Hi, we want to build a delivery robot for hotels. Reception puts the order in one locked bay, the robot takes the lift and drives to the room, and the guest takes the goods out at the door. We sell to hotel groups through dealers who also do the servicing. Plan on 2,000 a year and a build cost of about $3,000.

It has to share a lift with guests and turn on the spot there, so it must fit a 550 mm circle, even while turning. Keep it under 1.1 m tall and under 55 kg empty, because two people carry it out of the van. It takes 10 kg, and a parcel 240 mm wide, 240 mm deep and 210 mm high must go in. Nobody should have to stoop, so the bay's floor stays above 550 mm. It should do at least 0.8 m/s on carpet and tile, climb 1 in 12 ramps, stand on them without power, and cross 8 mm lift sills. It runs 8 hours on a charge. Somebody leaning on it with 50 N at 0.9 m, from any side, must not tip it over. If its base touches a shin, it has to notice before the push reaches 130 N. It needs an emergency stop.

It must use the wall dock that we already sell: two contacts, 96 and 124 mm above the floor, 5 A, with an infrared beacon at 72 mm. With a dead battery, staff must still be able to roll it away and get the goods out. Dealers should be able to change the battery and electronics with the robot standing up. We do final assembly ourselves. Around us are foundries, moulders, welders, machine shops, sheet metal firms, extruders, coaters, cable and board makers, and the usual catalogue suppliers.

**Design reasoning**

**1. What the corridor asks in newtons**

I allow 47 kg empty, so 57 kg or 559 N loaded. A 1 in 12 ramp pulls back 559 × 0.083 = 46 N. Starting at 0.5 m/s² takes 57 × 0.5 = 29 N, and rolling about 11 N, so the drive must give 86 N. The lean of 50 N at 0.9 m is 45 N m. These two figures and the turning circle settle the base.

**2. A round body that turns about its own middle**

A square body that turns inside 550 mm is only 389 mm wide, and has 0.15 m² of floor against 0.24 m² for a 550 mm circle. I take a circle of 490 mm with the drive wheels across its middle, so it turns within its own outline. From the bottom up come running gear and battery, lidar, electronics, cargo bay and door drive. That puts the bay's floor at 642 mm and the top at 976 mm.

**3. Unsprung castors, sprung drive wheels**

With all wheels rigid, a sill would lift the drive wheels off the floor. With sprung castors, the body and its lidar would tilt as the load changes. So four 75 mm castors stand rigidly under the base plate, and springs press the drive wheels down.

- Each spring is 2.5 mm wire with 6 coils, about 3.2 N/mm, squeezed from 66 to 50 mm: 51 N. Four of them and the axle's own weight put about 302 N on the drive wheels.
- Travel is 10 mm each way between rubber stops, for sills of 8 mm.
- The wheels are bought 165 mm hub motors. Geared motors inboard would cut into the base plate, which lies only 17.5 mm above the axle. Each wheel needs 43 N × 0.0825 m = 3.5 N m and is rated at 8. At 1 m/s it turns at 116 rpm, of 200 rated.
- Their spring-applied brakes hold 2 × 4 / 0.0825 = 97 N, twice what the ramp asks.

**4. One axle against leaning guests**

If each wheel were sprung alone, a side push would roll the body over its castors, whose swivels are only 56 to 75 mm off the middle, until a wheel met its stop. A 6 mm steel beam therefore ties both wheel carriers, so that they rise together and the 360 mm track holds the body. The wheels alone then resist 302 N × 0.18 m = 54 N m, or 60 N at 0.9 m.

Each milled aluminium carrier slides on two 12 mm hardened rods in four ball bushes, with centres 42 mm apart. The wheel is 52 mm outboard, so a bush normally carries 151 × 52 / (2 × 42) = 93 N. A 50 N lean shifts 45 / 0.36 = 125 N from one wheel to the other. With the beam's moment, a bush then carries, on a level floor, about (276 × 52 + 125 × 128) / (2 × 42) = 361 N, of 410 rated.

**5. The whole base is the bumper**

A strip at the front would miss a shin at the side. Skirt and collar float on nine rubber mounts, 29 N/mm together, and stand 6 mm proud of the shells. Four switches sit 30 degrees off the line of travel with 1 mm of gap. They open after 1.6 mm from ahead (46 N on the mounts) and 2.8 mm from the side (81 N). The base plate's edge stops the skirt after 5.8 mm. More stroke would need a wider base or a smaller frame.

**6. A door that stays inside the outline**

A hinged door for this opening would swing some 270 mm out toward the guest, and could be leaned on. A curved PC door, 196 mm in radius, turns 95 degrees round the bay instead. The opening is 270 mm wide. The liner is 271 to 277 mm wide and at least 233 mm high inside.

The door with its arm and hub weighs about 0.8 kg. Friction of 0.2 at its radius asks 0.3 N m. A worm gearmotor of 0.5 N m through a 20 to 60 tooth belt gives about 1.4 N m, and opens the door in 2 s. A slip clutch of 0.75 N m limits the push to 0.75 × 3 / 0.195 = 12 N. A sprung 6 mm bolt laps the shut door's edge by 6.5 mm, so a shove goes into the floor plate and not the drive.

**7. Flat plates and posts, for the money**

A welded frame needs fixtures, and machining after welding to line up the guide rods. The cost aim decides for flat laser-cut plates, squared by turned pillars and sawn aluminium profile. The base plate is 6 mm steel. Deck and cargo floor are 3 mm steel, which takes tapped M3 threads. The drive plate and electronics plate need none, and are 3 mm aluminium to save mass.

**8. Covers that pay for their moulds**

At 2,000 a year, injection moulds pay. The large covers are ABS, 2.5 to 3.5 mm thick, drafted, and split where a mould can open. Some side holes are drilled afterwards, which simplifies the tools. Front and rear shells slide onto shoulder screws by slotted lugs.

**9. Battery, stop and dead robot**

- A 24 V, 20 Ah pack holds 480 Wh: 8.7 hours at 55 W. It stands behind the axle, where its 5 kg holds the tail down in braking.
- Two brass strips at 96 and 124 mm meet the dock, with the receiver at 72 mm.
- The stop button sits in a well 800 mm up. It makes the wheel driver brake at once; a timer cuts the drives and closes the brakes after 0.9 s. Stopping from 1 m/s at 1.5 m/s² takes 0.7 s.
- A pull knob in the service recess lifts both brakes by cable. Its cover can't close while it is out.
- Motor leads bow under the deck to follow the suspension. The trunk climbs the left upper post, where the door never travels.

**10. Order of assembly**

1. Castors, driver, battery tray, pillars and rear guide rods on the base plate.
2. Wheel modules, front rods, axle beam, springs.
3. Deck with lidar, lower posts and collar; then scanner tray and roof.
4. Battery, lid with power board, electronics plate, switch bracket.
5. Cargo floor, liner, drive plate, cap, door.
6. Surround with side shells, front shell, rear shell, skirt, undertray, small covers.

Most harnesses are laid as each level is finished.

**11. Order of service**

1. Pull off the magnetic cover and undo two screws; the rear shell slides off without a wire on it.
2. Power and motion boards, fuse and the door lock's hand release are now bare.
3. Unplug the battery and the power board, unscrew the lid, and lift the battery out by its handle.

**12. Check against the brief**

- Circle and height: met, 490 of 550 and 976 of 1,100 mm.
- Mass: met by estimate, 47 of 55 kg.
- Parcel: met, 240 × 240 × 210 mm in 271 × 277 × 233. Bay floor: met, 642 mm against 550. The 10 kg load is allowed for throughout.
- Speed and ramp: met on tile, 1 m/s against 0.8; 3.5 of 8 N m, at a friction of 86 / 302 = 0.28; the brakes hold 97 N against 46. Carpet may add 108 N at rated torque, but only 59 N before tyres with a friction of 0.48 slip; its drag has to be measured.
- Sills: to be tested. Travel is enough, but the loaded rear castors need a friction of about 0.4 at 8 mm, by estimate, and the drive wheels 0.48 from a standstill. Tyres with that grip must be specified.
- Eight hours: 8.7 by capacity, to be tested. The 55 W must first be worked out from the duty, and a larger pack chosen if ageing takes the 8% in hand.
- Leaning: met by statics sideways, 60 N, and forward, about 67 N. Backward to be tested: with the rear castors swung in, the centre of mass is 126 mm ahead of them, but the drive wheels only leave the floor once the body has tilted about 4 degrees. That takes some 21 mm off and leaves 461 × 0.105 / 0.9 = 54 N, with little to spare. The empty robot begins to nod on its springs far earlier, at about 20 N. Both stay open: thicker rubber washers would limit the tilt, once the drop that ramps and sills need is worked out.
- Shin contact: met at creeping speed, about 93 N at worst, for a side hit on the collar alone. The stroke absorbs ½ × 29 × 5.8² = 490 mJ, which stops the loaded robot only from 0.13 m/s. At speed, lidar and camera must slow it first; from what distance is still to be settled. Neither looks behind, so in reverse the controller keeps to 0.05 m/s, which makes leaving the dock slower. The loaded robot then carries 71 mJ, and if the drives let go as the switches open at 1.6 mm, the push peaks at 29 × √(1.6² + 2 × 71 / 29) = 79 N, against 137 N from 0.1 m/s; the drives' delay is still to be measured.
- Emergency stop: met, at rest in 0.7 s from 1 m/s. Dock: met; 96, 124 and 72 mm, and a 10 A fuse for its 5 A.
- Dead battery: rolling away met, about 11 N with the brakes lifted. Reaching the goods means taking off the rear shell, so a keyed pull for the door's bolt must be added.
- Service standing up: met for battery, boards and computer (front shell off). Missed for the wheel driver, which is screwed to the base plate under the deck, and for the lidar, whose screws go in from under the deck. Skirt and running gear need it laid down. The driver must move up to the electronics plate, and the lidar onto a foot plate screwed down from above; room and leads for both have to be worked out.
- Spills: a slot for the door stays open in front of the bay, behind a 7 mm lip. A gutter that leads leaks clear of the electronics is missing and must be drawn.
- Build cost: not costed; quotes have to be gathered before release. Flat plates, catalogue hub motors and unwelded posts serve it.

The model that follows still has the old places of driver and lidar, which endanger nobody, and lacks the keyed pull and the gutter. All four must be put right before series production.

design.py (build123d, millimetres) builds the pieces and their assembly, and ends with product, the parts list, where each made piece names the folder of its shop programs. Its other words: bodies: what moves as one, the first standing still; joins: how the copies of a body hold; joints: a tree, each at 0 in the pose drawn; after: joints that move first; holds_by: the pair that keeps a setting, or hand, or load; loose: taken away before the rest moves; stops: copies that meet at the end of a range; couples: gears, screws, belts and cables; rolls: how it runs on the floor; springs: their two ends; cables: drawn only; order: each copy with the way it comes from, and how far; show: about six seconds of the product at work; along: threaded on before the wire is fixed; carries: the load of its use; yearly: how many are made in a year; spec: the ratings, loads, sizes and flows of such a product; drives: what moves each axis; tools: tool points with their payload; harnesses: wires and cables with their ends, holds and runs, cut to length. Part 1 of 4:

FILE: design.py
"""Hotel delivery robot: a round courier on two sprung hub motors and four castors, with one cargo bay behind a rotary door.

The door side (rear) faces -y and the sensor side (front) +y. Covers are drawn about the robot's axis at floor level.
"""

import math
from functools import cache

from build123d import *


# ---- Skin
WALL = 3  # outer shells
THIN = 2.5  # head, panels and liner
SEAM = 0.4  # gap between covers
BOND = 0.1  # bond line in a lap
DRAFT = math.tan(math.radians(1))
SKIRT_WALL, BUMP_GAP = 3.5, 1.5  # skirt, collar and light ring are the bumper, and move as one under the shells
BELT_SEAM, BELT_LIP, BELT_PLAY = 0.8, (1.3, 6), 0.9  # the skirt's lip stands in a rebate of the collar
UNDER_Z = 18  # ground clearance
SKIRT_Z, SKIRT_R = 32, 231  # lower edge of the skirt
BELT_Z, BASE_R = 165, 245  # widest line; the skirt is parted from its collar here
COLLAR_Z, COLLAR_R = 222, 241.5  # lower edge of the light ring
RING_Z, RING_R = 240, 239  # lower edge of the shells
RING_TOP = RING_Z - BUMP_GAP  # upper edge of the light ring
WAIST_Z, WAIST_R = 500, 213.5
FLARE_Z, FLARE_R = 370, 220.9  # middle of the flare below the waist
SHOULDER_Z = 860
BODY_TAPER, HEAD_TAPER, BELLY_TAPER = 0.011, 0.075, 0.022
TOP_Z, TOP_TILT, TOP_EDGE = 952, 7.5, 18  # the sloping top on the axis, and its edge radius
SILL_Z, SILL_HALF = 642, 47  # door sill and body seam; half the sill's angle
SHELL_TOP = 900
ARCH_Y = -105  # joint between door surround and cap
CAP_Z = 875  # lower edge of the cap, behind the shells
FACE_Y, FACE_Z = 60, 938  # joint between sensor face and cap
BIB = [(0, 729), (48, 733), (90, 747), (120, 779), (140, 827), (160, 872), (174, 890), (192, 901)]  # edge of the sensor face, x and z
U_INNER = [(0, 415), (48, 427), (84, 461), (112, 510), (133, 570), (144, 642), (146, 665)]  # edge of the U panel, x and z
U_OUTER = [(0, 359), (54, 372), (95, 411), (128, 477), (150, 556), (159, 642), (160, 665)]  # outer edge of its bevel
PILLAR_IN = [(-153, 599), (-150, 642), (-142, 750), (-138, 850), (-139, 885), (-144, 912), (-153, 937.8)]  # edge of the black frame, y and z
PILLAR_OUT = [(-140, 642), (-133, 750), (-131, 845)]  # edge of the side shells, y and z
SHOULDER_LINE = [(-131, 845), (-124, 872), (-98, 885), (-50, 893), (0, 900)]
LAP = 12  # covers overlap by this much
PEG_D, PEG_HOLE = 3, 3.5  # pegs that place the bonded laps
FACE_PEG, PANEL_PEG, FRAME_PEG, SIDE_PEGS = (94, 741), (118, 509), (152, 680), (680, 830)  # x and z; z
FRAME_Y = -126  # hidden edge of the door frame
OPENING_W, OPENING_Z = 270, 884
SLOT_Z, SLOT_H, SLOT_Y = 253, 50, 14  # scanner slot: floor, height, ends
SLOT_HOLE_X, SLOT_HOLE_Z, SLOT_HOLE_D = 195, 284, 6  # two small holes in its back wall
HATCH_TOP, HATCH_SIDE, HATCH_LOW = (54, 484), (77, 466), 424  # service cover, x and z
RECESS_Y = -171  # floor of the service recess
SERVICE_X, SERVICE_Z, PANEL_HOLE = 19, 456, 12.2  # main switch and brake release in the recess
SERVICE_HOLE = 25  # the rear shell comes off over both
SHELL_LOCK = (60, 464)  # x and z of the two screws in the recess that hold the rear shell on
NOTCH_X, NOTCH_R = 74, 10  # finger notches in the cover's tips
COVER_RESTS = [(-30, 481.5), (30, 481.5), (0, 426.5)]  # ribs that keep the cover from tipping
STOP_AT, STOP_WELL_D, STOP_FLARE = (-181, -43, 800), 50, 0.4  # stop button, on the floor of a well in the left side
MAGNET_X, MAGNET_Z, MAGNET_Y = 45, 464, -184
GLASS_R, GLASS_BACK, GLASS_Y, GLASS_T = 130, -95, 35, 2  # D-shaped glass on the top
DISPLAY_W, DISPLAY_H, DISPLAY_Y = 165, 100, 32  # 7 inch display
CAMERA_Y, CAMERA_Z, CAMERA_TILT = 182, 896, 35  # middle of the camera window, and the slope of the recess's roof
WINDOW_W, WINDOW_H = 110, 20
EYE_Z, EYE_X, EYE_Y = 790, (19, 46), 190  # row of four openings, and the face of the modules behind them
SONAR_D, INFRARED_D = 16, 12
FACE_SCREW_X, FACE_SCREW_Z, FACE_SCREW_Y, FACE_SCREW_SEAT = 52, 920, 189, 3.5
CONTACT_Z, CONTACT_W, CONTACT_H, DOCK_EYE_Z = (96, 124), 34, 6, 72
BUTTON_Z, BUTTON_ANGLE = 202, -16  # power button in the collar
CHARGE_COVER, CHARGE_Y, CHARGE_Z = (46, 30), -31, 203  # cover beside it
CHARGE_X, CHARGE_GRIP, CHARGE_WALL = 232, 0.15, 2  # floor of the charging socket's pocket; the soft cover's oversize and wall

# ---- Frame
BASE_Z, BASE_T, BASE_PLATE_R = 100, 6, 233  # its edge stops the bumper after 5.8 mm, just short of the shells' line
DECK_Z, PLATE_T, DECK_R = 243, 3, 226
FLOOR_Z, FLOOR_R = 597, 204
DRIVE_Z, DRIVE_R = 888, 188
BASE_TOP, DECK_TOP, FLOOR_TOP, DRIVE_TOP = BASE_Z + BASE_T, DECK_Z + PLATE_T, FLOOR_Z + PLATE_T, DRIVE_Z + PLATE_T
LED_R = 228  # wall that the LED strip is stuck to
LUG_W, LUG_T, LUG_RAMP, LUG_SLOT = 14, 2.5, 0.8, 4.8
CLEAR = {3: 3.4, 4: 4.5, 5: 5.5, 6: 6.6}  # clearance holes
CLINCH_HOLE = {3: 4.2, 4: 5.4}


def both(*points):
    """Each point and its mirror image across the robot's middle."""
    return [(side * p[0], *p[1:]) for p in points for side in (-1, 1)]


def four(x, y):
    return both((x, -y), (x, y))


def polar(r, angle):
    """A point at r from the axis; the angle runs from the rear toward +x, as the door does."""
    return r * math.sin(math.radians(angle)), -r * math.cos(math.radians(angle))


SKIRT_SCREWS = four(169, 113) + [(0, -202)]
MOUNT_D, MOUNT_H = 15, 25  # nine rubber mounts that the bumper floats on: 29 N/mm in all, sideways
COLLAR_MOUNTS, COLLAR_SEAT = four(118, 174), DECK_Z - MOUNT_H
REAR_LOW, FRONT_LOW = both((60, -201), (182, -105)), both((70, 198), (182, 105))  # shell hangers under the deck
REAR_HIGH = both((183, -68))  # under the cargo floor
FRONT_HIGH, BELLY_HIGH, SURROUND_FEET, SIDE_FEET = both((128, 145)), both((40, -191)), both((173, -94)), [(195, -14), (192, -42)]  # on the cargo floor
KEEPERS = both((185, 68))  # two screws stand up from the cargo floor through lugs of the front shell; the rear shell hides their heads
SIDE_FOOT_T = 4  # holds an M3 insert
LOW_HANGER_L, LOW_LUG_T = 3, 2.7  # shoulder that a lower lug slides onto, and that lug
HANGER_L = 5  # shoulder that an upper lug slides onto
LUG_FLOAT = (HANGER_L - LUG_T) / 2  # each way: the deck alone sets the height of the front and rear shells
CAP_POSTS, CAP_POST_H = both((62, 122)) + [(-84, -69)], (60, 60, 35)
CAP_LEDGES = [(207, -20), (191, -80)]
LIDAR_Y, LIDAR_D = 170, 72
TRAY_SCREWS = both((50, 108), (178, 30))
BAY_W, BAY_BACK, BAY_R, BAY_Z = 277, 140, 190, 640  # liner: inside width at the mouth, back, trim radius, underside
BAY_FEET = both((42, -144), (100, -112), (45, -15), (105, 90))
LIP_H, LIP_FOOT = 7, 10  # lip across the bay's mouth
LAMP_Z = 845

# ---- Door but for its panel
DOOR_R, DOOR_HALF, DOOR_TRAVEL = 196, 45.5, 95
DOOR_LOW, ARM_Z, ARM_T, ARM_HALF = 620, 899, 2, 38
DOOR_HIGH = ARM_Z + ARM_T + 3.5
TRACK_R, TRACK_SPAN, TRACK_START = 179, 87, -39.5
ROLLER_D, ROLLER_W, ROLLER_BORE, WASHER_T = 12, 9.6, 5.2, 0.5
ROLLERS = [polar(TRACK_R, a) for a in (-34, -12, 12, 34)]
DOOR_SCREWS = [polar(180, a) for a in (-30, 0, 30)]
TRACK_SCREWS = (10, 43.5, 77)  # angles along a track segment

LOCK_ANGLE, LOCK_STROKE, BOLT_D = 46.8, 10, 6  # a sprung bolt stands before the shut door's leading edge
LOCK_AT, BOLT_TOP = polar(DOOR_R - WALL / 2, LOCK_ANGLE), DOOR_LOW + 5.5  # drawn in, the bolt leaves room for the door's sag
LOCK_BODY, LOCK_NOSE = (16, 14, 38), (10, 16)

# ---- Data sheets of castor, guide bush, bumper switch, loudspeaker, motor pulley and stop button
SWIVEL_D = 75  # wheel diameter
SWIVEL_W = 22  # tread width
SWIVEL_H = 100  # total height, floor to plate top
SWIVEL_PL = 60  # plate length
SWIVEL_PW = 60  # plate width
SWIVEL_PT = 2  # plate thickness
SWIVEL_HX = 48  # bolt holes apart, along the plate's length
SWIVEL_HY = 48  # bolt holes apart, along its width
SWIVEL_HOLE = 6.2  # bolt hole
SWIVEL_OFF = 16  # axle behind the swivel axis
SWIVEL_HUB = 25  # hub length, between the fork's legs
SWIVEL_AXLE = 6  # axle bolt
SWIVEL_T = 2  # fork sheet thickness
SWIVEL_RACE = 40  # diameter of the swivel bearing
SWIVEL_RH = 8  # height of the swivel bearing
BUSH_D = 21  # outer diameter
BUSH_L = 30  # length
BUSH_SPAN = 23  # over the retaining ring grooves
BUSH_RING = 1.3  # groove width
BUSH_ROOT = 20  # groove diameter
BUMP_BODY = (49, 17.5, 24)  # length, thickness, depth behind the bush
BUMP_BUSH = 14  # length of the M12 x 1 bush
BUMP_PLUNGER = 8  # plunger diameter
BUMP_TIP = 22  # free plunger's tip above the body
BUMP_STROKE = 5.9  # the plunger's whole travel; the contact opens after 0.4
SPEAKER_W = 66  # frame's width, both ways
SPEAKER_DEEP = 33  # depth behind the flange
SPEAKER_CUT = 61  # cut-out
SPEAKER_PITCH = 53  # between the screw holes, both ways
SPEAKER_HOLE = 3.6  # screw hole
SPEAKER_TRAY = 19  # basket depth
SPEAKER_MAG = 45  # magnet diameter
SPEAKER_MAG_T = 8  # magnet thickness
SPEAKER_MAG_ID = 22  # magnet's hole
SPEAKER_PLATE = 3  # thickness of each steel plate at the magnet
PINION_TEETH = 20  # teeth
PINION_OD = 18.34  # diameter over the teeth
PINION_DEPTH = 1.28  # groove depth
PINION_TOP = 2  # groove width at the mouth
PINION_BOT = 1.84  # groove width at the bottom
PINION_ROUND = 0.88  # groove corner radius
PINION_FACE = 10.3  # width between the flanges
PINION_FD = 23  # flange diameter
PINION_FT = 1.2  # flange thickness
PINION_HUB = 14  # hub diameter
PINION_HUBL = 7.5  # hub length
PINION_L = 20.2  # length overall
PINION_BORE = 6  # bore, H8
PINION_FLAT = 0.5  # depth of the flat on the motor's shaft
PINION_CLUTCH = (22, 10)  # friction discs, disc springs and nut of the slip clutch: diameter and height
PINION_SCREW = 3  # set screw thread
PINION_SCREWL = 4  # set screw length
PINION_SOCKET = 1.5  # hexagon key across flats
ESTOP_D = 16  # threaded body in the hole
ESTOP_COLLAR = 20  # collar diameter
ESTOP_COLLAR_H = 5  # collar height
ESTOP_HEAD = 30  # mushroom head diameter
ESTOP_HEAD_H = 14  # head height
ESTOP_RISE = 27  # head's top above the panel, without a key
ESTOP_TRAVEL = 4  # travel to the latch
ESTOP_KEY_D = 0  # lock barrel in the head, 0 for twist release
ESTOP_PANEL = 2  # panel thickness that it is drawn for
ESTOP_MAX_PANEL = 3.5  # thickest panel
ESTOP_NUT = 20  # fixing ring diameter
ESTOP_NUT_H = 4  # fixing ring height
ESTOP_DEEP = 28  # depth behind the panel's front, without solder tabs
ESTOP_BLOCK_W = 8.8  # width of one contact block
ESTOP_BLOCK_L = 17.8  # length of the contact blocks
ESTOP_BLOCKS = 2  # contact blocks side by side
ESTOP_SCREW = 0  # head of a terminal screw, turned from behind (0: solder tabs)
ESTOP_TERM_W = 2.8  # solder tab's width (0: screw terminals)
ESTOP_TERM_T = 0.5  # solder tab's thickness
ESTOP_TERM_L = 6  # solder tab's length

# ---- Running gear
WHEEL_D, WHEEL_W, WHEEL_X = 165, 50, 180  # 6.5 inch hub motors
AXLE_Z, AXLE_D, AXLE_FLATS = WHEEL_D / 2, 17, 15
AXLE_SLOT = AXLE_D + 0.1
TRAVEL = 10  # of the suspension, each way
GUIDE_X, GUIDE_Y, GUIDE_D, PILLAR_D = 128, 45, 12, 16
# A carrier's rear rod stands in reamed holes. Its front rod is put in through the carrier, and clamped where that holds it.
SPIGOT_D, SPIGOT_PLAY, SPIGOT_FLOAT, GUIDE_WASHER = 8, 0.03, 0.4, 1.2
CARRIER_L, CARRIER_W, CARRIER_Z, CARRIER_H = 120, 30, 121, 72
CLAMP_L, CLAMP_H, CLAMP_GAP, CLAMP_Y = 50, 20, 1, 16  # axle cap, its gap to the carrier, and its screws from the axle
CARRIER_TOP = CARRIER_Z + CARRIER_H
BUFFER_T, SLEEVE_L = CARRIER_Z - TRAVEL - BASE_TOP, DECK_Z - TRAVEL - CARRIER_TOP  # stops under and over the carrier
SPRING_OD, SPRING_WIRE, SPRING_FREE, SPRING_COILS = 30, 2.5, 66, 6  # 51 N each as drawn: the drive wheels bear 302 N, the castors the rest
# A beam ties the carriers, so that they rise together and the wheels' whole track holds the body upright.
BEAM_T, BEAM_W, BEAM_END, BEAM_HOLE = 6, 30, 60, 7.2
BEAM_Z, CAP_THREADS = AXLE_Z - CLAMP_GAP / 2 - CLAMP_H - BEAM_T, both((8, 0))
CASTORS = both((75, -150), (56, 158))  # as far out as they can swivel inside the skirt
CASTOR_WASHER = 1.6  # keeps the screws' tips under the top of the plate
PILLARS = four(148, 108)
POST = 20  # aluminium profile with 6 mm slots
LOWER_POSTS = both((98, 55), (120, -110))
UPPER_POSTS = both((154, 30), (100, BAY_BACK + 11))
DROP_SENSORS = both((28, -208))  # the rear pair looks straight down
# The front pair looks out through the scanner slot, and sees the floor 430 mm ahead of the castors.
DROP_X, DROP_Y, DROP_SPLAY, DROP_DIP = 95, 130, 15, 35
DROP_L, DROP_TAB, DROP_SEAT, DROP_WINDOW = 50, (22, 27), 16, (28, 48)
# Four switches, set by their nuts 1 mm off the skirt, open after 1.6 mm and 50 N from ahead or astern, and after 2.8 mm from the side.
BUMP_TIP_R, BUMP_Z, BUMP_ANGLES = 239.4, 122, (-30, 30, -150, 150)
BUMP_R, BUMP_BRACKET, BUMP_HOLES = 226, (72, 22, 28), both((30, -14))  # their brackets: upright's radius; width, foot and height; screws
SPEAKER_Y = 42

# ---- Electrics
SHEET_T = 1.5  # tray and brackets; also their inside radius
BATTERY, BATTERY_PLAY, BATTERY_Y = (140, 180, 118), 0.6, -95  # behind the axle, where its weight holds the tail down in braking
BATTERY_Z, BATTERY_SCREWS = BASE_TOP + SHEET_T, four(80, 77)
BATTERY_WINDOW = (BATTERY[0] + 6, BATTERY[1] + 6)  # the pack lifts out through the deck, and leaves between the rear posts
LID, LID_Y, LID_SCREWS = (176, 106), -54, both((81, -15), (81, -98))  # the lid over it carries the power board
PAD, PAD_Y = (120, 50, 30), -80  # foam under the lid, squeezed by a third
DRIVER, DRIVER_Y, DRIVER_HOLES = (110, 97, 31), 130, four(40, 42)
HOLDER_Y, HOLDER_Z, HOLDER, HOLDER_SLOT, HOLDER_NOTCH = 227.5, 97, (46, 72), 10, (62, 200)
CONTACT_SCREW_X, CONTACT_DEPTH, CONTACT_STEPS = 12, 12, (0, 2.5)  # both contacts stand 1 mm out of the skirt
LIDAR_HOLES = [polar(28, a) for a in (0, 120, 240)]
LIDAR_LEAD_Y = 6
MAIN_SWITCH, MAIN_TAB_Y, MAIN_TAB_L = (17, 29, 20), 9, 9
SWITCH_FACE_Y, SWITCH_BRACKET_W, SWITCH_LEG_X = RECESS_Y + THIN, 40, 99  # bracket between the rear posts, right behind the service recess
RELEASE_BODY, RELEASE_KNOB, RELEASE_PULL, RELEASE_CABLE_X = (26, 22, 42), 22, 15, 7
STATOR_LEAD_X, STATOR_CABLE_X, STATOR_ELBOW_H = 96.5, 104.5, 14  # where the leads and the brake's release cable leave a hub motor
RELEASE_GROMMETS = both((105, -72))
GROMMET_HOLE, TRUNK = 25, (-160, 62)
DECK_GROMMETS = both((19, 98), (52, 16)) + [(96, -148), (168, -60)] + RELEASE_GROMMETS
FLOOR_GROMMETS = [TRUNK, (-68, 160), (-160, -10)]
# Tie bridges: x, y and the way that the cable runs, in degrees from +x.
DECK_BRIDGES = {
    "left motor": (-92, 86, 90), "right motor": (92, 86, 90), "dock front": (-62, 52, 45), "dock side": (-100, -14, 90), "button": (106, -34, 0),
    "ring": (128, -8, 120), "lidar": (40, 134, 60), "lidar over": (28, 48, 90), "speaker": (48, 76, 90), "sensors": (-38, 136, 120),
    "sensors over": (-22, 50, 90), "dock under": (-56, 160, 90), "supply": (46, 56, 110),
    "left rear": (-80, -198, 0), "rear": (0, -202, 0), "right rear": (80, -198, 0), "left front": (-84, 160, 0), "right front": (84, 160, 0),
    "quick stop": (-44, 60, 90),
}
PANEL_BRIDGES = {"link": (24, -90, 90), "inertial": (0, -90, 90), "base": (-24, -90, 90), "serial": (-62, -90, 90), "ring up": (70, -70, 90), "trunk": (-70, 78, 120), "sound": (46, -96, 90), "bus": (60, -86, 90), "stop": (-30, 96, 0), "stop down": (80, 62, 90)}
DRIVE_BRIDGES = {"shut": (-106, -84, 90), "shut near": (-92, -4, 90), "open": (66, 100, 0), "open near": (-20, 76, 60), "face": (-86, 122, 60), "lamp": (-44, 128, 90)}
# Sockets of the bought units: the plug's width, height and depth.
PLUGS = {
    "XT60": (15.5, 8.2, 8), "MR30": (11.7, 5.5, 6), "RJ45": (13.5, 13, 13), "USB-A": (16, 8, 12), "USB-C": (12, 6.5, 6.5),
    "JST VH 2": (7.9, 8.5, 7), **{f"JST PH {k}": (2 * k + 1.8, 4.5, 4.5) for k in (2, 3, 4, 7)},
}
DRIVER_SOCKETS = {"supply": ("XT60", 16, -24), "CAN": ("JST PH 3", -8, -24), "quick stop": ("JST PH 2", -22, -24), "left motor": ("MR30", -42, -10), "right motor": ("MR30", 42, -10), "left encoder": ("JST PH 7", -42, 12), "right encoder": ("JST PH 7", 42, 12)}
BATTERY_SOCKETS = {"power": ("XT60", -40, -70), "data": ("JST PH 3", 40, -70)}  # x and y, on its top
COMPUTER_SOCKETS = {"serial": ("JST PH 3", -62, -1), "supply": ("JST VH 2", -42, -1), "lidar": ("RJ45", 19, -1), "speaker": ("JST PH 2", 45, -1), "camera": ("USB-A", 15, 1), "display": ("USB-A", -15, 1)}  # x; below or above
PORT_DEPTH = 20  # from the computer's back
PANEL_Y, PANEL_Z, PANEL_W, PANEL_H = LOWER_POSTS[0][1] - POST / 2, 440, 216, 220  # electronics plate: front face, middle, size
PANEL_SCREWS = four(LOWER_POSTS[1][0], 95)
COMPUTER, COMPUTER_HOLES = (150, 110, 45), four(65, 45)
POWER_BOARD, POWER_HOLES, POWER_Y = (140, 96), four(65, 43) + [(0, -43), (0, 43)], -50
FUSE_PEG = (-13.1, -30.25)  # locates the main fuse's holder
MOTION_BOARD, MOTION_HOLES = (104, 76), four(47, 33)
DOOR_BOARD, DOOR_HOLES, DOOR_BOARD_AT = (80, 60), four(35.5, 25.5), (-80, 62)
IMU_Y, IMU_HOLES = 20, both((19, 0))
BRACKET_W, BRACKET_Y, BRACKET_END, BRACKET_SCREWS, CAMERA_HOLES = 60, 146, 9, both((18, 130)), both((22.5, 0))
CAMERA_BODY, CAMERA_GAP = (90, 25, 25), 3.5

# ---- Door drive
BELT_PITCH, BELT_TEETH, BELT_W, LARGE_TEETH, BELT_CENTRES = 3, 158, 9, 60, 175.96  # HTD 3M
MOTOR_ANGLE, MOTOR_SLIDE = -67, 1  # the motor slides this far each way, to tension the belt
MOTOR_AT = polar(BELT_CENTRES, MOTOR_ANGLE)
MOTOR_HOLES, MOTOR_LEAD = both((9, -8), (9, 25)), 68
PULLEY_H = PINION_FACE + 2 * PINION_FT
BEARING_D, BEARING_OD, BEARING_W = 10, 26, 8  # 6000
HUB_SEAT_D = BEARING_OD - 0.01  # M7, as the outer rings turn
HUB_Z, HUB_H, HUB_D, HUB_FLANGE_D, HUB_BORE = DRIVE_TOP + 3, 20, 34, 56, 22
HUB_SCREWS = [polar(22, a) for a in (45, 135, 225, 315)]
PIVOT_FOOT_D, PIVOT_COLLAR_D, PIVOT_H = 22, 14, 26
ARM_R = 187
STOP_R, STOP_D, SWITCH_R = 95, 15, 165
ARM_ENDS = [Rot(0, 0, -ARM_HALF) * Rot(0, 0, 180), Rot(0, 0, DOOR_TRAVEL + ARM_HALF)]  # +x points away from the arm's edge, shut and open
DOOR_STOPS = [end * Pos(STOP_D / 2, way * STOP_R) for end, way in zip(ARM_ENDS, (1, -1))]
SWITCHES = [end * Pos(0, way * SWITCH_R) for end, way in zip(ARM_ENDS, (1, -1))]
SWITCH_HOLES = [(9, -10), (9, 10)]


def moved(points, x, y):
    return [(px + x, py + y) for px, py in points]


CASTOR_SCREWS = [p for c in CASTORS for p in moved(four(SWIVEL_HX / 2, SWIVEL_HY / 2), *c)]
GUIDES = four(GUIDE_X, GUIDE_Y)
FIXED_GUIDES, FLOATING_GUIDES = GUIDES[:2], GUIDES[2:]
BUMP_FEET = [Location((*polar(BUMP_R, a), BASE_TOP), (0, 0, a + 180)) for a in BUMP_ANGLES]  # +y points outward
BUMP_SCREWS = [tuple((foot * Pos(*h)).position)[:2] for foot in BUMP_FEET for h in BUMP_HOLES]
BATTERY_FEET = moved(BATTERY_SCREWS, 0, BATTERY_Y)
BEAM_SCREWS = both(*moved(CAP_THREADS, GUIDE_X, 0))
SWITCH_BRACKET_Y, SWITCH_BRACKET_SCREWS = LOWER_POSTS[-1][1] - POST / 2, both((LOWER_POSTS[-1][0], SERVICE_Z))
SPEAKER_SCREWS = moved(four(SPEAKER_PITCH / 2, SPEAKER_PITCH / 2), 0, SPEAKER_Y)
DRIVER_SCREWS = moved(DRIVER_HOLES, 0, DRIVER_Y)
BASE_THREADS = {6: CASTOR_SCREWS, 4: SKIRT_SCREWS + BUMP_SCREWS + BATTERY_FEET + DRIVER_SCREWS, 3: SPEAKER_SCREWS}
TRACKS = (TRACK_START, TRACK_START + TRACK_SPAN + 0.2)
TRACK_EAR_R = TRACK_R - 15
TRACK_FEET = [polar(TRACK_EAR_R, start + a) for start in TRACKS for a in TRACK_SCREWS]
SWITCH_SCREWS = [tuple((s * Pos(*h)).position)[:2] for s in SWITCHES for h in SWITCH_HOLES]
STOP_STUDS = [tuple(s.position)[:2] for s in DOOR_STOPS]
FLOOR_NUTS = TRACK_FEET + BAY_FEET
HANGERS = FRONT_HIGH + BELLY_HIGH + SURROUND_FEET + REAR_HIGH


# ---------------------------------------------------------------- the skin that the covers are cut from

UP = (Align.CENTER, Align.CENTER, Align.MIN)
DOWN = (Align.CENTER, Align.CENTER, Align.MAX)
TOP = Plane((0, 0, TOP_Z), (1, 0, 0), (0, -math.sin(math.radians(TOP_TILT)), math.cos(math.radians(TOP_TILT))))
CAMERA = Plane((0, CAMERA_Y, CAMERA_Z), (1, 0, 0), (0, -math.sin(math.radians(CAMERA_TILT)), math.cos(math.radians(CAMERA_TILT))))


def at_y(y):
    """A sketch plane in x and z; it extrudes toward the rear."""
    return Plane.XZ.offset(-y)


def at_z(z):
    return Plane.XY.offset(z)


def block(x0, x1, y0, y1, z0, z1):
    return Solid.make_box(x1 - x0, y1 - y0, z1 - z0, Plane((x0, y0, z0)))


def whole(half):
    """A symmetric line from its right half."""
    return [(-x, z) for x, z in half[:0:-1]] + half


def body_r(z):
    """Radius of the outer shells."""
    cone = WAIST_R - BODY_TAPER * (z - WAIST_Z)
    flare = RING_R - WAIST_R + BODY_TAPER * (RING_Z - WAIST_Z)
    return cone + flare * (max(WAIST_Z - z, 0) / (WAIST_Z - RING_Z)) ** 2


def belly_r(z):
    """Radius of the U panel, which sinks in toward its tip."""
    return body_r(SILL_Z) - WALL - 2 * BOND - BELLY_TAPER * (SILL_Z - z)


@cache
def body(inset=0.0):
    """The waisted body, or what lies so far inside it."""
    with BuildPart() as solid:
        with BuildSketch(Plane.XZ):
            with BuildLine():
                ThreePointArc((RING_R - inset, RING_Z), (FLARE_R - inset, FLARE_Z), (WAIST_R - inset, WAIST_Z))
                Polyline((WAIST_R - inset, WAIST_Z), (body_r(SHELL_TOP) - inset, SHELL_TOP), (0, SHELL_TOP), (0, RING_Z), (RING_R - inset, RING_Z))
            make_face()
        revolve(axis=Axis.Z)
    return solid.part


@cache
def head(inset=0.0):
    """The white head, which runs on down just inside the shells."""
    r = body_r(SHOULDER_Z) - WALL - BOND - inset
    with BuildPart() as solid:
        with BuildSketch(Plane.XZ):
            Polygon((0, FLOOR_Z), (r + BODY_TAPER * (SHOULDER_Z - FLOOR_Z), FLOOR_Z), (r, SHOULDER_Z), (r - 140 * HEAD_TAPER, SHOULDER_Z + 140), (0, SHOULDER_Z + 140), align=None)
        revolve(axis=Axis.Z)
        split(bisect_by=TOP.offset(-inset), keep=Keep.BOTTOM)
        fillet(solid.faces().sort_by(Axis.Z)[-1].edges(), TOP_EDGE - inset)
    return solid.part


@cache
def belly(inset=0.0):
    return Solid.make_cone(belly_r(380) - inset, belly_r(680) - inset, 300, at_z(380))


def u_line(half, steps=4):
    """Points along a U, from its left top to its right top."""
    points = whole(half)
    curve = Edge.make_spline([Vector(x, z) for x, z in points], parameters=list(range(len(points)))).geom_adaptor()
    return [curve.Value(k / steps).Coord()[:2] for k in range(steps * (len(points) - 1) + 1)]


@cache
def scoop(inset=0.0, past=0.0):
    """The bevel round the U panel and the opening inside it; past runs the bevel on beyond its inner edge."""
    outer = [Vector(x, -math.sqrt((body_r(z) - inset) ** 2 - x * x), z) for x, z in u_line(U_OUTER)]
    inner = [Vector(x, -math.sqrt((belly_r(z) + 1.7 - inset) ** 2 - x * x), z) for x, z in u_line(U_INNER)]
    outer, inner = [a + (a - b) * (0.3 + past) for a, b in zip(outer, inner)], [b + (b - a) * past for a, b in zip(outer, inner)]
    rows = [[Vector(p.X, -280, p.Z) for p in outer], outer, inner, [Vector(p.X, -90, p.Z) for p in inner]]
    return Solid.make_loft([Wire([Edge.make_spline(row, parameters=list(range(len(row)))), Edge.make_line(row[-1], row[0])]) for row in rows], ruled=True)


def screw_slot():
    with BuildSketch() as slot:
        Circle(LUG_SLOT / 2)
        Polygon((-LUG_SLOT / 2, 0), (-LUG_SLOT / 2 - 1, -8), (LUG_SLOT / 2 + 1, -8), (LUG_SLOT / 2, 0), align=None)
    return slot.sketch


@cache
def lug(side, seat, slotted, thickness):
    """A lug about its screw, with its root toward +y. It is flat on z = 0 from its ramped tip as far as seat, and lies above (side 1) or below (-1)."""
    with BuildPart() as solid:
        for y, ramp in ((-6, LUG_RAMP), (-4, 0), (seat, 0), (80, 0)):
            under = 0.6 * DRAFT * max(y - seat, 0) - ramp
            thick = thickness + 0.6 * DRAFT * (y - 4) + under
            with BuildSketch(at_y(y)):
                with Locations((0, side * (thick / 2 - under))):
                    Rectangle(LUG_W + 2 * DRAFT * y, thick)
        loft(ruled=True)
        if slotted:
            extrude(screw_slot(), amount=5, both=True, mode=Mode.SUBTRACT)
    return solid.part


def lugs(screws, z, side, inside, turn=0, seat=9, slotted=True, thickness=LUG_T):
    """Lugs that reach in from a cover's wall to its screws, along the way that its mould opens."""
    return [(Location((x, y, z), (0, 0, turn)) * lug(side, seat, slotted, thickness)) & inside for x, y in screws]


def pin(d, start, way, length, taper=DRAFT):
    """A drafted boss or core pin, d across at its start and growing from there."""
    return Solid.make_cone(d / 2, d / 2 + taper * length, length, Plane(start, z_dir=way))


def rod(d, start, way, length):
    return Solid.make_cylinder(d / 2, length, Plane(start, z_dir=way))


def pegs(at, tip_r, way, inside):
    """A pair of pegs behind a front (way 1) or rear (-1) cover, which reach in to a radius."""
    return [pin(PEG_D, (x, way * math.sqrt(tip_r**2 - x * x), z), (0, way, 0), 10) & inside for x, z in both(at)]


def peg_holes(at, way):
    return [rod(PEG_HOLE, (x, 0, z), (0, way, 0), 260) for x, z in both(at)]


def sector(profile, start, span):
    """A profile in r and z, swept about the axis."""
    with BuildPart() as solid:
        with BuildSketch(Plane.XZ.rotated((0, 0, start - 90))):
            Polygon(*profile, align=None)
        revolve(axis=Axis.Z, revolution_arc=span)
    return solid.part


# ---------------------------------------------------------------- base covers


@cache
def skirt_body(inset=0.0):
    knee = (BASE_R - inset - 25 * DRAFT, BELT_Z - 25)
    with BuildPart() as solid:
        with BuildSketch(Plane.XZ):
            with BuildLine():
                TangentArc(knee, (SKIRT_R - inset, SKIRT_Z), tangent=(-DRAFT, -1))
                Polyline((SKIRT_R - inset, SKIRT_Z), (0, SKIRT_Z), (0, BELT_Z), (BASE_R - inset, BELT_Z), knee)
            make_face()
        revolve(axis=Axis.Z)
    return solid.part


def dock_openings():
    """Openings for the two charging contacts and the docking receiver."""
    with BuildPart() as solid:
        with BuildSketch(at_y(300)):
            with Locations(*[(0, z) for z in CONTACT_Z]):
                RectangleRounded(CONTACT_W + 2 * SEAM, CONTACT_H + 2 * SEAM, 2 * SEAM)
            with Locations((0, DOCK_EYE_Z)):
                Circle(5)
        extrude(amount=76)
    return solid.part


def make_skirt():
    inner, (thick, high) = BASE_R - SKIRT_WALL, BELT_LIP
    with BuildPart() as skirt:
        with BuildSketch(at_z(SKIRT_Z)):  # ears under the rubber mounts
            for x, y in SKIRT_SCREWS:
                with Locations(Location((x, y), math.degrees(math.atan2(y, x)))):
                    with Locations((20, 0)):
                        SlotOverall(60, 20)
                    Circle(CLEAR[4] / 2, mode=Mode.SUBTRACT)
        extrude(amount=WALL)
        add(skirt_body(SKIRT_WALL / 2), mode=Mode.INTERSECT)
        add(skirt_body() - skirt_body(SKIRT_WALL))
        with BuildSketch(Plane.XZ):  # the lip that takes the collar along
            Polygon((inner, BELT_Z), (inner + thick, BELT_Z), (inner + thick - 2 * high * DRAFT, BELT_Z + high), (inner + high * DRAFT, BELT_Z + high), align=None)
        revolve(axis=Axis.Z)
        add(dock_openings(), mode=Mode.SUBTRACT)
    return skirt.part


@cache
def collar_body(inset=0.0, top=COLLAR_Z):
    """The bumper's upper ring, up to the shelf for the diffusers."""
    knee, low = (BASE_R - inset - 20 * DRAFT, BELT_Z + 20), BELT_Z + BELT_SEAM
    with BuildPart() as solid:
        with BuildSketch(Plane.XZ):
            with BuildLine():
                TangentArc(knee, (COLLAR_R - 0.85 * inset, top), tangent=(-DRAFT, 1))
                Polyline((COLLAR_R - 0.85 * inset, top), (0, top), (0, low), (BASE_R - inset, low), knee)
            make_face()
        revolve(axis=Axis.Z)
    return solid.part


def collar_rebate(grow=0.0):
    return pin(2 * (BASE_R - SKIRT_WALL + BELT_LIP[0] + BELT_PLAY + grow), (0, 0, BELT_Z + BELT_SEAM), (0, 0, 1), BELT_LIP[1] + grow, -DRAFT)


CHARGE = Plane((CHARGE_X, CHARGE_Y, CHARGE_Z), (0, 1, 0), (1, 0, 0))


def charge_pocket(grow=0.0, taper=-1):
    """From the pocket's floor out through the collar."""
    with BuildPart() as solid:
        with BuildSketch(CHARGE):
            RectangleRounded(CHARGE_COVER[0] + 2 * grow, CHARGE_COVER[1] + 2 * grow, 3 + grow)
        extrude(amount=16, taper=taper)
    return solid.part


def charge_housing(less=0.0):
    """The pocket's walls inside the collar; they run up to the shelf, so that the core can leave."""
    low = CHARGE_Z - CHARGE_COVER[1] / 2 - THIN + less
    with BuildPart() as solid:
        with BuildSketch(at_z(low)):
            with Locations((CHARGE_X - THIN + less, CHARGE_Y)):
                Rectangle(20, CHARGE_COVER[0] + 2 * (THIN - less), align=(Align.MIN, Align.CENTER))
        extrude(amount=COLLAR_SEAT + 1 - low, taper=-0.5)
    return solid.part


BUTTON = Plane(Rot(0, 0, BUTTON_ANGLE) * Pos(243.9, 0, BUTTON_Z) * Rot(0, 85.5, 0))  # square to the collar
LED_LEAD = Plane(Rot(0, 0, BUTTON_ANGLE - 6) * Pos(LED_R, 0, COLLAR_Z + 7) * Rot(0, 90, 0))


def make_skirt_collar(drilled=True):
    with BuildPart() as collar:
        add(collar_body())
        add(pin(2 * LED_R, (0, 0, COLLAR_Z), (0, 0, 1), RING_TOP - COLLAR_Z, -0.6 * DRAFT))  # wall for the LED strip
        add(pin(2 * (LED_R - WALL), (0, 0, COLLAR_SEAT), (0, 0, 1), MOUNT_H, 0.6 * DRAFT), mode=Mode.SUBTRACT)
        add(collar_body(SKIRT_WALL, COLLAR_SEAT) - charge_housing(), mode=Mode.SUBTRACT)
        add([collar_rebate(), charge_pocket()], mode=Mode.SUBTRACT)
        with BuildSketch(at_z(COLLAR_SEAT)):  # ears under the rubber mounts
            for x, y in COLLAR_MOUNTS:
                with Locations(Location((x, y), math.degrees(math.atan2(y, x)))):
                    with Locations((5, 0)):
                        RectangleRounded(28, 24, 3)
                    Circle(CLEAR[4] / 2, mode=Mode.SUBTRACT)
        extrude(amount=-WALL)
        if drilled:  # for the 12 mm power button and charging socket
            add([rod(PANEL_HOLE, face.offset(2).origin, -face.z_dir, 10) for face in (BUTTON, CHARGE)], mode=Mode.SUBTRACT)
            add(rod(8, LED_LEAD.origin, -LED_LEAD.z_dir, 6), mode=Mode.SUBTRACT)  # the strip's lead
    return collar.part


def make_charge_cover():
    """A soft plug, flush with the collar, whose rim grips in the pocket."""
    with BuildPart() as cover:
        add(charge_pocket(CHARGE_GRIP))
        add(collar_body(), mode=Mode.INTERSECT)
        add(charge_pocket(-CHARGE_WALL, 1) & collar_body(CHARGE_WALL), mode=Mode.SUBTRACT)
        add(rod(10, CHARGE.from_local_coords((CHARGE_COVER[0] / 2 + 1.5, 0)), CHARGE.z_dir, 16), mode=Mode.SUBTRACT)  # nail notch
    return cover.part


DIFFUSER = [(COLLAR_R - THIN, COLLAR_Z), (COLLAR_R, COLLAR_Z), (RING_R, RING_TOP), (LED_R + 0.2, RING_TOP), (LED_R + 0.2, RING_TOP - 2), (RING_R - THIN + 0.3, RING_TOP - 2)]


def make_ring_diffuser():
    """A quarter of the light ring."""
    with BuildPart() as diffuser:
        with BuildSketch(Plane.XZ.rotated((0, 0, -44.95))):
            Polygon(*DIFFUSER, align=None)
        revolve(axis=Axis.Z, revolution_arc=89.9)
    return diffuser.part


@cache
def dish(inset=0.0):
    with BuildPart() as solid:
        with BuildSketch(Plane.XZ) as section:
            Polygon((0, UNDER_Z + inset), (SKIRT_R - 23 - inset / 2, UNDER_Z + inset), (SKIRT_R - 7 - 1.4 * inset, SKIRT_Z), (0, SKIRT_Z), align=None)
            fillet(section.vertices().sort_by(Axis.X)[-2], 16 - inset)
        revolve(axis=Axis.Z)
        for x, y in SKIRT_SCREWS:  # wells for the screws
            add(pin(11 + 2 * inset, (x, y, SKIRT_Z - THIN + 2 * inset), (0, 0, -1), 20, 2 * DRAFT), mode=Mode.SUBTRACT)
    return solid.part


def make_undertray():
    with BuildPart() as tray:
        add(dish())
        add(dish(THIN), mode=Mode.SUBTRACT)
        with BuildSketch():  # openings for wheels, castors, drop sensors and air, with room for the bumper's stroke
            for x, y in CASTORS:
                with Locations(Location((x, y), math.degrees(math.atan2(y, x)))):
                    Circle(SWIVEL_OFF + SWIVEL_D / 2 + 7)
                    Rectangle(80, 80, align=(Align.MIN, Align.CENTER))
            with Locations((0, CASTORS[-1][1])):
                Rectangle(2 * CASTORS[-1][0], 80, align=(Align.CENTER, Align.MIN))
            with Locations(*both((WHEEL_X + 20, 0))):
                RectangleRounded(104, 160, 8)
            with Locations(*SKIRT_SCREWS):
                Circle(2.5)
            with Locations(*DROP_SENSORS):
                Circle(9)
            with Locations((0, SPEAKER_Y), (0, -SPEAKER_Y)):
                with GridLocations(10, 0, 5, 1):
                    SlotOverall(56, 4, rotation=90)
        extrude(amount=SKIRT_Z, mode=Mode.SUBTRACT)
    return tray.part


# ---------------------------------------------------------------- body shells


def bib(grow=0):
    """The sensor face's outline, through the front half."""
    edge = whole([(x + grow * min(x / 120, 1), z - grow * (1 if x < 120 or x > 165 else 0.5)) for x, z in BIB])
    with BuildPart() as solid:
        with BuildSketch(at_y(260)):
            with BuildLine():
                Spline(*edge)
                Polyline(edge[-1], (edge[-1][0], 1000), (edge[0][0], 1000), edge[0])
            make_face()
        extrude(amount=250)
    return solid.part


def make_front_shell(drilled=True):
    with BuildPart() as shell:
        add(body())
        split(bisect_by=at_y(SEAM / 2), keep=Keep.BOTTOM)
        add(body(WALL), mode=Mode.SUBTRACT)
        add(bib(), mode=Mode.SUBTRACT)
        with BuildSketch(Plane.YZ):  # scanner slot
            with Locations((SLOT_Y + 150, SLOT_Z + SLOT_H / 2)):
                RectangleRounded(300, SLOT_H, 14)
        extrude(amount=260, both=True, mode=Mode.SUBTRACT)
        add(lugs(FRONT_LOW, DECK_Z, -1, body(WALL / 2), thickness=LOW_LUG_T))
        add(lugs(FRONT_HIGH, FLOOR_TOP + LUG_FLOAT, 1, body(WALL / 2)))
        add(lugs(KEEPERS, FLOOR_TOP + LUG_FLOAT, 1, body(WALL / 2), slotted=False))
        add(pegs(FACE_PEG, body_r(FACE_PEG[1]) - WALL - THIN, 1, body(WALL / 2)))
        if drilled:
            add([rod(5, (x, y, FLOOR_TOP), (0, 0, 1), HANGER_L) for x, y in KEEPERS], mode=Mode.SUBTRACT)
    return shell.part


@cache
def rear_room(less=0.0):
    """The hollow of the rear shell, which follows the bevel and makes room for the U panel."""
    return (body(WALL - less) - scoop(WALL - less, 0.1)) + (belly(-BOND - less) & block(-200, 200, -260, -100, 390, 670))


def make_rear_shell():
    with BuildPart() as shell:
        add(body())
        add(block(-260, 260, -260, -SEAM / 2, RING_Z, SILL_Z), mode=Mode.INTERSECT)
        add(scoop(), mode=Mode.SUBTRACT)
        add(rear_room(), mode=Mode.SUBTRACT)
        add(lugs(REAR_LOW, DECK_Z, -1, body(WALL / 2), 180, thickness=LOW_LUG_T))
        add(lugs(REAR_HIGH, FLOOR_Z - LUG_FLOAT, -1, body(WALL / 2), 180))
        add(pegs(PANEL_PEG, belly_r(PANEL_PEG[1]) - THIN, -1, belly(-WALL / 2)))
    return shell.part


def make_right_side_shell(drilled=True):
    low = SILL_Z + 2 * SEAM
    with BuildPart() as shell:
        with BuildSketch(Plane.YZ):
            with BuildLine():
                Spline((PILLAR_OUT[0][0], low), *PILLAR_OUT[1:])
                Spline(*SHOULDER_LINE, tangents=((0, 1), (1, 0.1)))
                Polyline(SHOULDER_LINE[-1], (0, low), (PILLAR_OUT[0][0], low))
            make_face()
        extrude(amount=260, dir=(1, 0, 0))
        split(bisect_by=at_y(-SEAM / 2), keep=Keep.TOP)
        add(body(), mode=Mode.INTERSECT)
        add(body(WALL), mode=Mode.SUBTRACT)
        tongue = block(0, 260, -84, -6, FLOOR_TOP, low + 3) - body(WALL + 2.2)  # behind the rear shell
        add(tongue & body(WALL + 0.2))
        add(tongue & body(WALL / 2) & block(0, 260, -90, 0, low, low + 3))
        add(lugs(SIDE_FEET, FLOOR_TOP, 1, body(WALL + 1), -90, slotted=False, thickness=SIDE_FOOT_T))
        add(lugs(CAP_LEDGES, CAP_Z, -1, body(WALL / 2), -90, slotted=False))  # the cap's rim stands on these
        y = ARCH_Y + PEG_HOLE / 2  # pegs against the door surround's edge
        add([pin(PEG_D, (math.sqrt((body_r(z) - WALL - THIN) ** 2 - y * y), y, z), (1, 0, 0), 10) & body(WALL / 2) for z in SIDE_PEGS])
        if drilled:  # M3 inserts
            add([rod(4, (x, y, FLOOR_TOP), (0, 0, 1), 2 * SIDE_FOOT_T) for x, y in SIDE_FEET], mode=Mode.SUBTRACT)
    return shell.part


def stop_well(grow=0.0):
    return pin(STOP_WELL_D + 1.2 * grow, Vector(STOP_AT) + Vector(grow, 0, 0), (-1, 0, 0), 35, STOP_FLARE)


def make_left_side_shell(drilled=True):
    with BuildPart() as shell:
        add(make_right_side_shell(drilled))
        mirror(about=Plane.YZ, mode=Mode.REPLACE)
        add(stop_well(THIN) & body(WALL / 2))
        add(stop_well(), mode=Mode.SUBTRACT)
        add(rod(ESTOP_D + 0.2, STOP_AT, (1, 0, 0), 5), mode=Mode.SUBTRACT)  # 16 mm stop button
    return shell.part


def hatch_outline(grow):
    with BuildSketch() as outline:
        with BuildLine():
            Polyline(*both(HATCH_SIDE)[:1], *both(HATCH_TOP), HATCH_SIDE)
            ThreePointArc(HATCH_SIDE, (0, HATCH_LOW), both(HATCH_SIDE)[0])
        make_face()
        fillet(outline.vertices(), 5)
        offset(amount=grow)
    return outline.sketch


def recess(grow=0.0):
    """The service recess in the U panel."""
    with BuildPart() as solid:
        for y, size in ((RECESS_Y + grow, grow - 1), (RECESS_Y - 45, grow + 0.3)):
            with BuildSketch(at_y(y)):
                add(hatch_outline(size))
        loft(ruled=True)
    return solid.part


def cover_rests():
    with BuildPart() as ribs:
        with BuildSketch(at_y(RECESS_Y)):
            with Locations(*COVER_RESTS):
                Rectangle(2.4, 8)
        extrude(amount=35, taper=0.7)
        add(belly(THIN + 2 * BOND) & recess(THIN / 2), mode=Mode.INTERSECT)
    return ribs.part


def make_u_panel():
    edge = whole([(x + LAP * min(x / 100, 1), z - LAP * max(1 - x / 140, 0)) for x, z in U_INNER[:-1]])
    with BuildPart() as panel:
        with BuildSketch(at_y(-100)):
            with BuildLine():
                Spline(*edge)
                Line(edge[-1], edge[0])
            make_face()
        extrude(amount=150, dir=(0, -1, 0))
        add(belly(), mode=Mode.INTERSECT)
        add(belly(THIN) - recess(THIN), mode=Mode.SUBTRACT)
        add(recess(), mode=Mode.SUBTRACT)
        add([pin(SERVICE_HOLE, (x, SWITCH_FACE_Y, SERVICE_Z), (0, -1, 0), THIN) for x in (-SERVICE_X, SERVICE_X)], mode=Mode.SUBTRACT)
        add([pin(5, (x, SWITCH_FACE_Y, z), (0, -1, 0), THIN) for x, z in both(SHELL_LOCK)], mode=Mode.SUBTRACT)
        add(cover_rests())
        add(peg_holes(PANEL_PEG, -1), mode=Mode.SUBTRACT)
        for x in (-MAGNET_X, MAGNET_X):  # magnet bosses, cored from behind
            add(pin(10, (x, MAGNET_Y, MAGNET_Z), (0, 1, 0), RECESS_Y - MAGNET_Y + 1))
            add(rod(6.1, (x, MAGNET_Y, MAGNET_Z), (0, 1, 0), 3), mode=Mode.SUBTRACT)
            add(pin(5.6, (x, MAGNET_Y + 5, MAGNET_Z), (0, 1, 0), 15), mode=Mode.SUBTRACT)
        add(lugs(BELLY_HIGH, FLOOR_TOP + LUG_FLOAT, 1, belly(THIN / 2), 180))
        inner, outer = DOOR_R + 2, belly_r(SILL_Z) - THIN / 2  # the sill keeps fingers out of the door's way
        add(sector([(inner, SILL_Z - THIN + 0.4), (outer, SILL_Z - THIN), (outer, SILL_Z), (inner, SILL_Z - 0.4)], -SILL_HALF, 2 * SILL_HALF))
    return panel.part


def make_service_cover():
    with BuildPart() as cover:
        with BuildSketch(at_y(-150)):
            add(hatch_outline(-1.2))
            with Locations(*both((NOTCH_X, HATCH_SIDE[1]))):
                Circle(NOTCH_R, mode=Mode.SUBTRACT)
        extrude(amount=80, dir=(0, -1, 0))
        add(belly(), mode=Mode.INTERSECT)
        add(belly(THIN), mode=Mode.SUBTRACT)
        for x in (-MAGNET_X, MAGNET_X):  # magnet bosses
            add(pin(9.5, (x, MAGNET_Y, MAGNET_Z), (0, -1, 0), 30) & belly(THIN / 2))
            add(rod(6.1, (x, MAGNET_Y, MAGNET_Z), (0, -1, 0), 3), mode=Mode.SUBTRACT)
            add(pin(4.6, (x, MAGNET_Y - 13, MAGNET_Z), (0, 1, 0), 11), mode=Mode.SUBTRACT)
    return cover.part


def make_curved_trim():
    (x, z), low = HATCH_SIDE, U_INNER[0][1] + 1
    with BuildPart() as trim:
        with BuildSketch(at_y(-150)):
            with BuildLine():
                ThreePointArc((-x - 1, z - 0.5), (0, HATCH_LOW - 1), (x + 1, z - 0.5))
                Line((x + 1, z - 0.5), (x + 5.5, z - 4))
                ThreePointArc((x + 5.5, z - 4), (0, low), (-x - 5.5, z - 4))
                Line((-x - 5.5, z - 4), (-x - 1, z - 0.5))
            make_face()
        extrude(amount=80, dir=(0, -1, 0))
        add(belly(-BOND - 1.8), mode=Mode.INTERSECT)
        add(belly(-BOND), mode=Mode.SUBTRACT)
    return trim.part


def blind_sector(z, shift=0.0):
    """The wedge behind the lidar, in plan."""
    with BuildSketch(at_z(z)) as wedge:
        Polygon((-260, -6 + shift), (-260, -60), (260, -60), (260, -6 + shift), (0, 152 + shift), align=None)
        fillet(wedge.vertices().sort_by(Axis.Y)[-1], 130)
    return wedge.sketch

def blind_wall(front):
    """The wedge up to the front face or the back face of the scanner tray's wall."""
    with BuildPart() as solid:
        loft([blind_sector(SLOT_Z - THIN, 0 if front else -3.8), blind_sector(SLOT_Z + SLOT_H, -0.7 if front else -3.1)], ruled=True)
    return solid.part


def make_scanner_tray(drilled=True):
    """The white floor and back wall of the scanner slot."""
    with BuildPart() as tray:
        add(block(-260, 260, 4, 260, SLOT_Z - THIN, SLOT_Z))
        extrude(blind_sector(DECK_TOP, -24), amount=20, dir=(0, 0, 1), mode=Mode.SUBTRACT)
        add(blind_wall(True) - blind_wall(False))
        add(body(WALL + SEAM) & block(-260, 260, 4, 260, 0, 400), mode=Mode.INTERSECT)
        for x, y in TRAY_SCREWS:  # feet on the deck
            add(pin(10, (x, y, DECK_TOP), (0, 0, 1), SLOT_Z - DECK_TOP - 1))
            add(pin(5, (x, y, SLOT_Z), (0, 0, -1), 10), mode=Mode.SUBTRACT)
        with BuildSketch(at_z(DECK_TOP)):
            with Locations((0, LIDAR_Y)):
                Circle(LIDAR_D / 2 + 1)
            with Locations(*LOWER_POSTS):
                RectangleRounded(POST + 3, POST + 3, 2)
            with Locations((0, DECK_GROMMETS[0][1])):
                SlotOverall(74, 36)
        extrude(amount=SLOT_Z - DECK_TOP, mode=Mode.SUBTRACT)
        if drilled:
            add([rod(SLOT_HOLE_D, (x, 0, SLOT_HOLE_Z), (0, 1, 0), 60) for x in (-SLOT_HOLE_X, SLOT_HOLE_X)], mode=Mode.SUBTRACT)
    return tray.part


# ---------------------------------------------------------------- head


def make_door_surround():
    """The white arch round the door."""
    with BuildPart() as arch:
        with BuildSketch(Plane.YZ):
            with BuildLine():
                Spline(*PILLAR_IN)
                Polyline(PILLAR_IN[-1], (ARCH_Y, PILLAR_IN[-1][1]), (ARCH_Y, FLOOR_Z + 1), PILLAR_IN[0])
            make_face()
        extrude(amount=260, both=True)
        add(head(), mode=Mode.INTERSECT)
        add(head(THIN), mode=Mode.SUBTRACT)
        add(block(-158, 158, -260, 0, 0, SILL_Z + SEAM), mode=Mode.SUBTRACT)  # room for the U panel
        add(lugs(SURROUND_FEET, FLOOR_TOP, 1, head(THIN / 2), 180))
        add(pegs(FRAME_PEG, body_r(FRAME_PEG[1]) - WALL - 2 * THIN, -1, head(THIN / 2)))
    return arch.part


def make_door_frame():
    """The black brow and jambs."""
    with BuildPart() as frame:
        add(head(THIN + BOND))
        add(head(2 * THIN + BOND), mode=Mode.SUBTRACT)
        add(block(-260, 260, -260, FRAME_Y, SILL_Z + SEAM, 1000), mode=Mode.INTERSECT)
        with BuildSketch(at_y(-100)):
            with Locations((0, OPENING_Z - 200)):
                RectangleRounded(OPENING_W, 400, 14)
        extrude(amount=150, mode=Mode.SUBTRACT)
        add(peg_holes(FRAME_PEG, -1), mode=Mode.SUBTRACT)
    return frame.part


def glass_outline(grow=0.0):
    r, back = GLASS_R + grow, GLASS_BACK - grow
    with BuildSketch() as outline:
        with BuildLine():
            ThreePointArc((r, GLASS_Y), (0, GLASS_Y + r), (-r, GLASS_Y))
            Polyline((-r, GLASS_Y), (-r, back), (r, back), (r, GLASS_Y))
        make_face()
        fillet(outline.vertices().group_by(Axis.Y)[0], 16 + grow)
    return outline.sketch


def glass_seat(grow, depth):
    """A pocket in the top, with sides that lean enough to leave the mould."""
    with BuildPart() as solid:
        for height, more in ((-depth, 0), (1, 0.25 * (depth + 1))):
            with BuildSketch(TOP.offset(height)):
                add(glass_outline(grow + more))
        loft(ruled=True)
    return solid.part


CAP_BOSSES = [(x, y, DRIVE_TOP + height) for (x, y), height in zip(CAP_POSTS, CAP_POST_H)]


def make_top_cap(drilled=True):
    with BuildPart() as cap:
        add([pin(9.5, foot, (0, 0, 1), 25, 0.6 * DRAFT) for foot in CAP_BOSSES])
        with BuildSketch(at_z(FACE_SCREW_Z - 6)):  # tabs for the face's screws
            with Locations(*both((FACE_SCREW_X + 1, FACE_SCREW_Y - 1.9))):
                Rectangle(12, 3.4)
        extrude(amount=70, taper=-0.6)
        add(head(THIN / 2), mode=Mode.INTERSECT)
        add(head() - (head(THIN) - glass_seat(THIN, GLASS_T + THIN)))
        add(block(-260, 260, ARCH_Y + SEAM, 260, CAP_Z, 1000), mode=Mode.INTERSECT)
        add(block(-260, 260, FACE_Y, 260, 0, FACE_Z) - head(THIN + 0.5), mode=Mode.SUBTRACT)  # the sensor face's place
        add(glass_seat(0.5, GLASS_T + BOND), mode=Mode.SUBTRACT)
        with BuildSketch(at_z(FACE_SCREW_Z)):  # opening for the display
            with Locations((0, DISPLAY_Y)):
                RectangleRounded(DISPLAY_W + 2, DISPLAY_H + 2, 2)
        extrude(amount=60, mode=Mode.SUBTRACT)
        add([rod(5, foot, (0, 0, 1), 12) for foot in CAP_BOSSES], mode=Mode.SUBTRACT)  # M4 inserts
        if drilled:  # M3 inserts
            add([rod(4, (x, FACE_SCREW_Y + 1, FACE_SCREW_Z), (0, -1, 0), 8) for x in (-FACE_SCREW_X, FACE_SCREW_X)], mode=Mode.SUBTRACT)
    return cap.part


@cache
def camera_recess(grow=0.0):
    """The scoop in the face: a roof that holds the window, and a ramp that lets the camera see the floor."""
    deep = CAMERA.from_local_coords((0, -19 - grow, grow))
    lip = CAMERA.from_local_coords((0, 60, grow))
    with BuildPart() as solid:
        with BuildSketch(Plane.YZ) as side:
            Polygon((deep.Y, deep.Z), (182 - 1.1 * grow, 850), (202 - 0.6 * grow, 810 - grow), (lip.Y, 800 - grow), (lip.Y, lip.Z), align=None)
            fillet(side.vertices().sort_by(Axis.X)[:3], 4 + grow)
        extrude(amount=120, both=True)
        for y, more in ((155, -12), (235, 12)):
            with BuildSketch(at_y(y)) as front:
                Polygon((-66 - grow - more, 790), (66 + grow + more, 790), (90 + grow + more, 950), (-90 - grow - more, 950), align=None)
        loft(ruled=True, mode=Mode.INTERSECT)
    return solid.part


EYES = [(x, SONAR_D) for x in EYE_X] + [(-x, INFRARED_D) for x in EYE_X]
EYE_SCREWS = both((sum(EYE_X) / 2 - 16, EYE_Z - 16), (sum(EYE_X) / 2 + 16, EYE_Z - 16))


def window_opening():
    """Cut along the way the mould opens."""
    with BuildPart() as solid:
        with BuildSketch(CAMERA):
            SlotOverall(WINDOW_W - 6, WINDOW_H - 5)
        extrude(amount=6, dir=(0, 1, 0), both=True)
    return solid.part


def make_sensor_face():
    with BuildPart() as face:
        add([pin(6, (x, EYE_Y, z), (0, 1, 0), 25, DRAFT * 0.6) for x, z in EYE_SCREWS])  # module bosses
        add([pin(11, (x, FACE_SCREW_Y, FACE_SCREW_Z), (0, 1, 0), 15) for x in (-FACE_SCREW_X, FACE_SCREW_X)])
        add(head(THIN / 2), mode=Mode.INTERSECT)
        add(head() - (head(THIN) - camera_recess(THIN)))
        add(block(-260, 260, FACE_Y + SEAM, 260, 700, FACE_Z - SEAM), mode=Mode.INTERSECT)
        add(bib(LAP), mode=Mode.INTERSECT)
        add(camera_recess(), mode=Mode.SUBTRACT)
        add(window_opening(), mode=Mode.SUBTRACT)
        add(peg_holes(FACE_PEG, 1), mode=Mode.SUBTRACT)
        add([rod(d + SEAM, (x, EYE_Y, EYE_Z), (0, 1, 0), 30) for x, d in EYES], mode=Mode.SUBTRACT)
        add([rod(2.3, (x, EYE_Y, z), (0, 1, 0), 9) for x, z in EYE_SCREWS], mode=Mode.SUBTRACT)
        for x in (-FACE_SCREW_X, FACE_SCREW_X):  # two sunk screws above the window
            add(rod(CLEAR[3], (x, FACE_SCREW_Y, FACE_SCREW_Z), (0, 1, 0), 5), mode=Mode.SUBTRACT)
            add(pin(7, (x, FACE_SCREW_Y + FACE_SCREW_SEAT, FACE_SCREW_Z), (0, 1, 0), 15), mode=Mode.SUBTRACT)
    return face.part


def make_camera_window():
    with BuildPart() as window:
        with BuildSketch():
            SlotOverall(WINDOW_W, WINDOW_H)
        extrude(amount=1)
    return window.part


# ---------------------------------------------------------------- cargo bay and door


def make_door(drilled=True):
    low, high = DOOR_LOW - 1, ARM_Z + ARM_T + 3.5
    inside = rod(2 * DOOR_R - WALL, (0, 0, 600), (0, 0, 1), 320)
    with BuildPart() as door:
        add(sector([(DOOR_R - WALL, low), (DOOR_R, low), (DOOR_R, high), (DOOR_R - WALL, high)], -DOOR_HALF, 2 * DOOR_HALF))
        add(lugs(ROLLERS, DOOR_LOW, 1, inside, 180, 3, False))
        add(lugs(DOOR_SCREWS, ARM_Z + ARM_T, 1, inside, 180, 9, False))
        if drilled:
            add([rod(4.1, (x, y, DOOR_LOW), (0, 0, 1), WALL) for x, y in ROLLERS], mode=Mode.SUBTRACT)
            add([rod(CLEAR[4], (x, y, ARM_Z + ARM_T), (0, 0, 1), WALL) for x, y in DOOR_SCREWS], mode=Mode.SUBTRACT)
    return door.part


@cache
def bay(inset=0.0):
    # The liner's tub: a level floor, with the draft in the sides and the ceiling
    with BuildPart() as solid:
        for y in (-200, BAY_BACK + 5):
            width, top = BAY_W + 2 * THIN - 1.2 * DRAFT * (y + 135), OPENING_Z + 2 - 1.2 * DRAFT * (y + 200)
            with BuildSketch(at_y(y)):
                with Locations((0, (BAY_Z + top) / 2)):
                    RectangleRounded(width - 2 * inset, top - BAY_Z - 2 * inset, 16 - inset)
        loft(ruled=True)
        split(bisect_by=Plane((0, BAY_BACK - 3 - inset, BAY_Z), z_dir=(0, 1, -0.6 * DRAFT)), keep=Keep.BOTTOM)
        fillet(solid.faces().sort_by(Axis.Y)[-1].edges(), 12 - inset)
    return solid.part
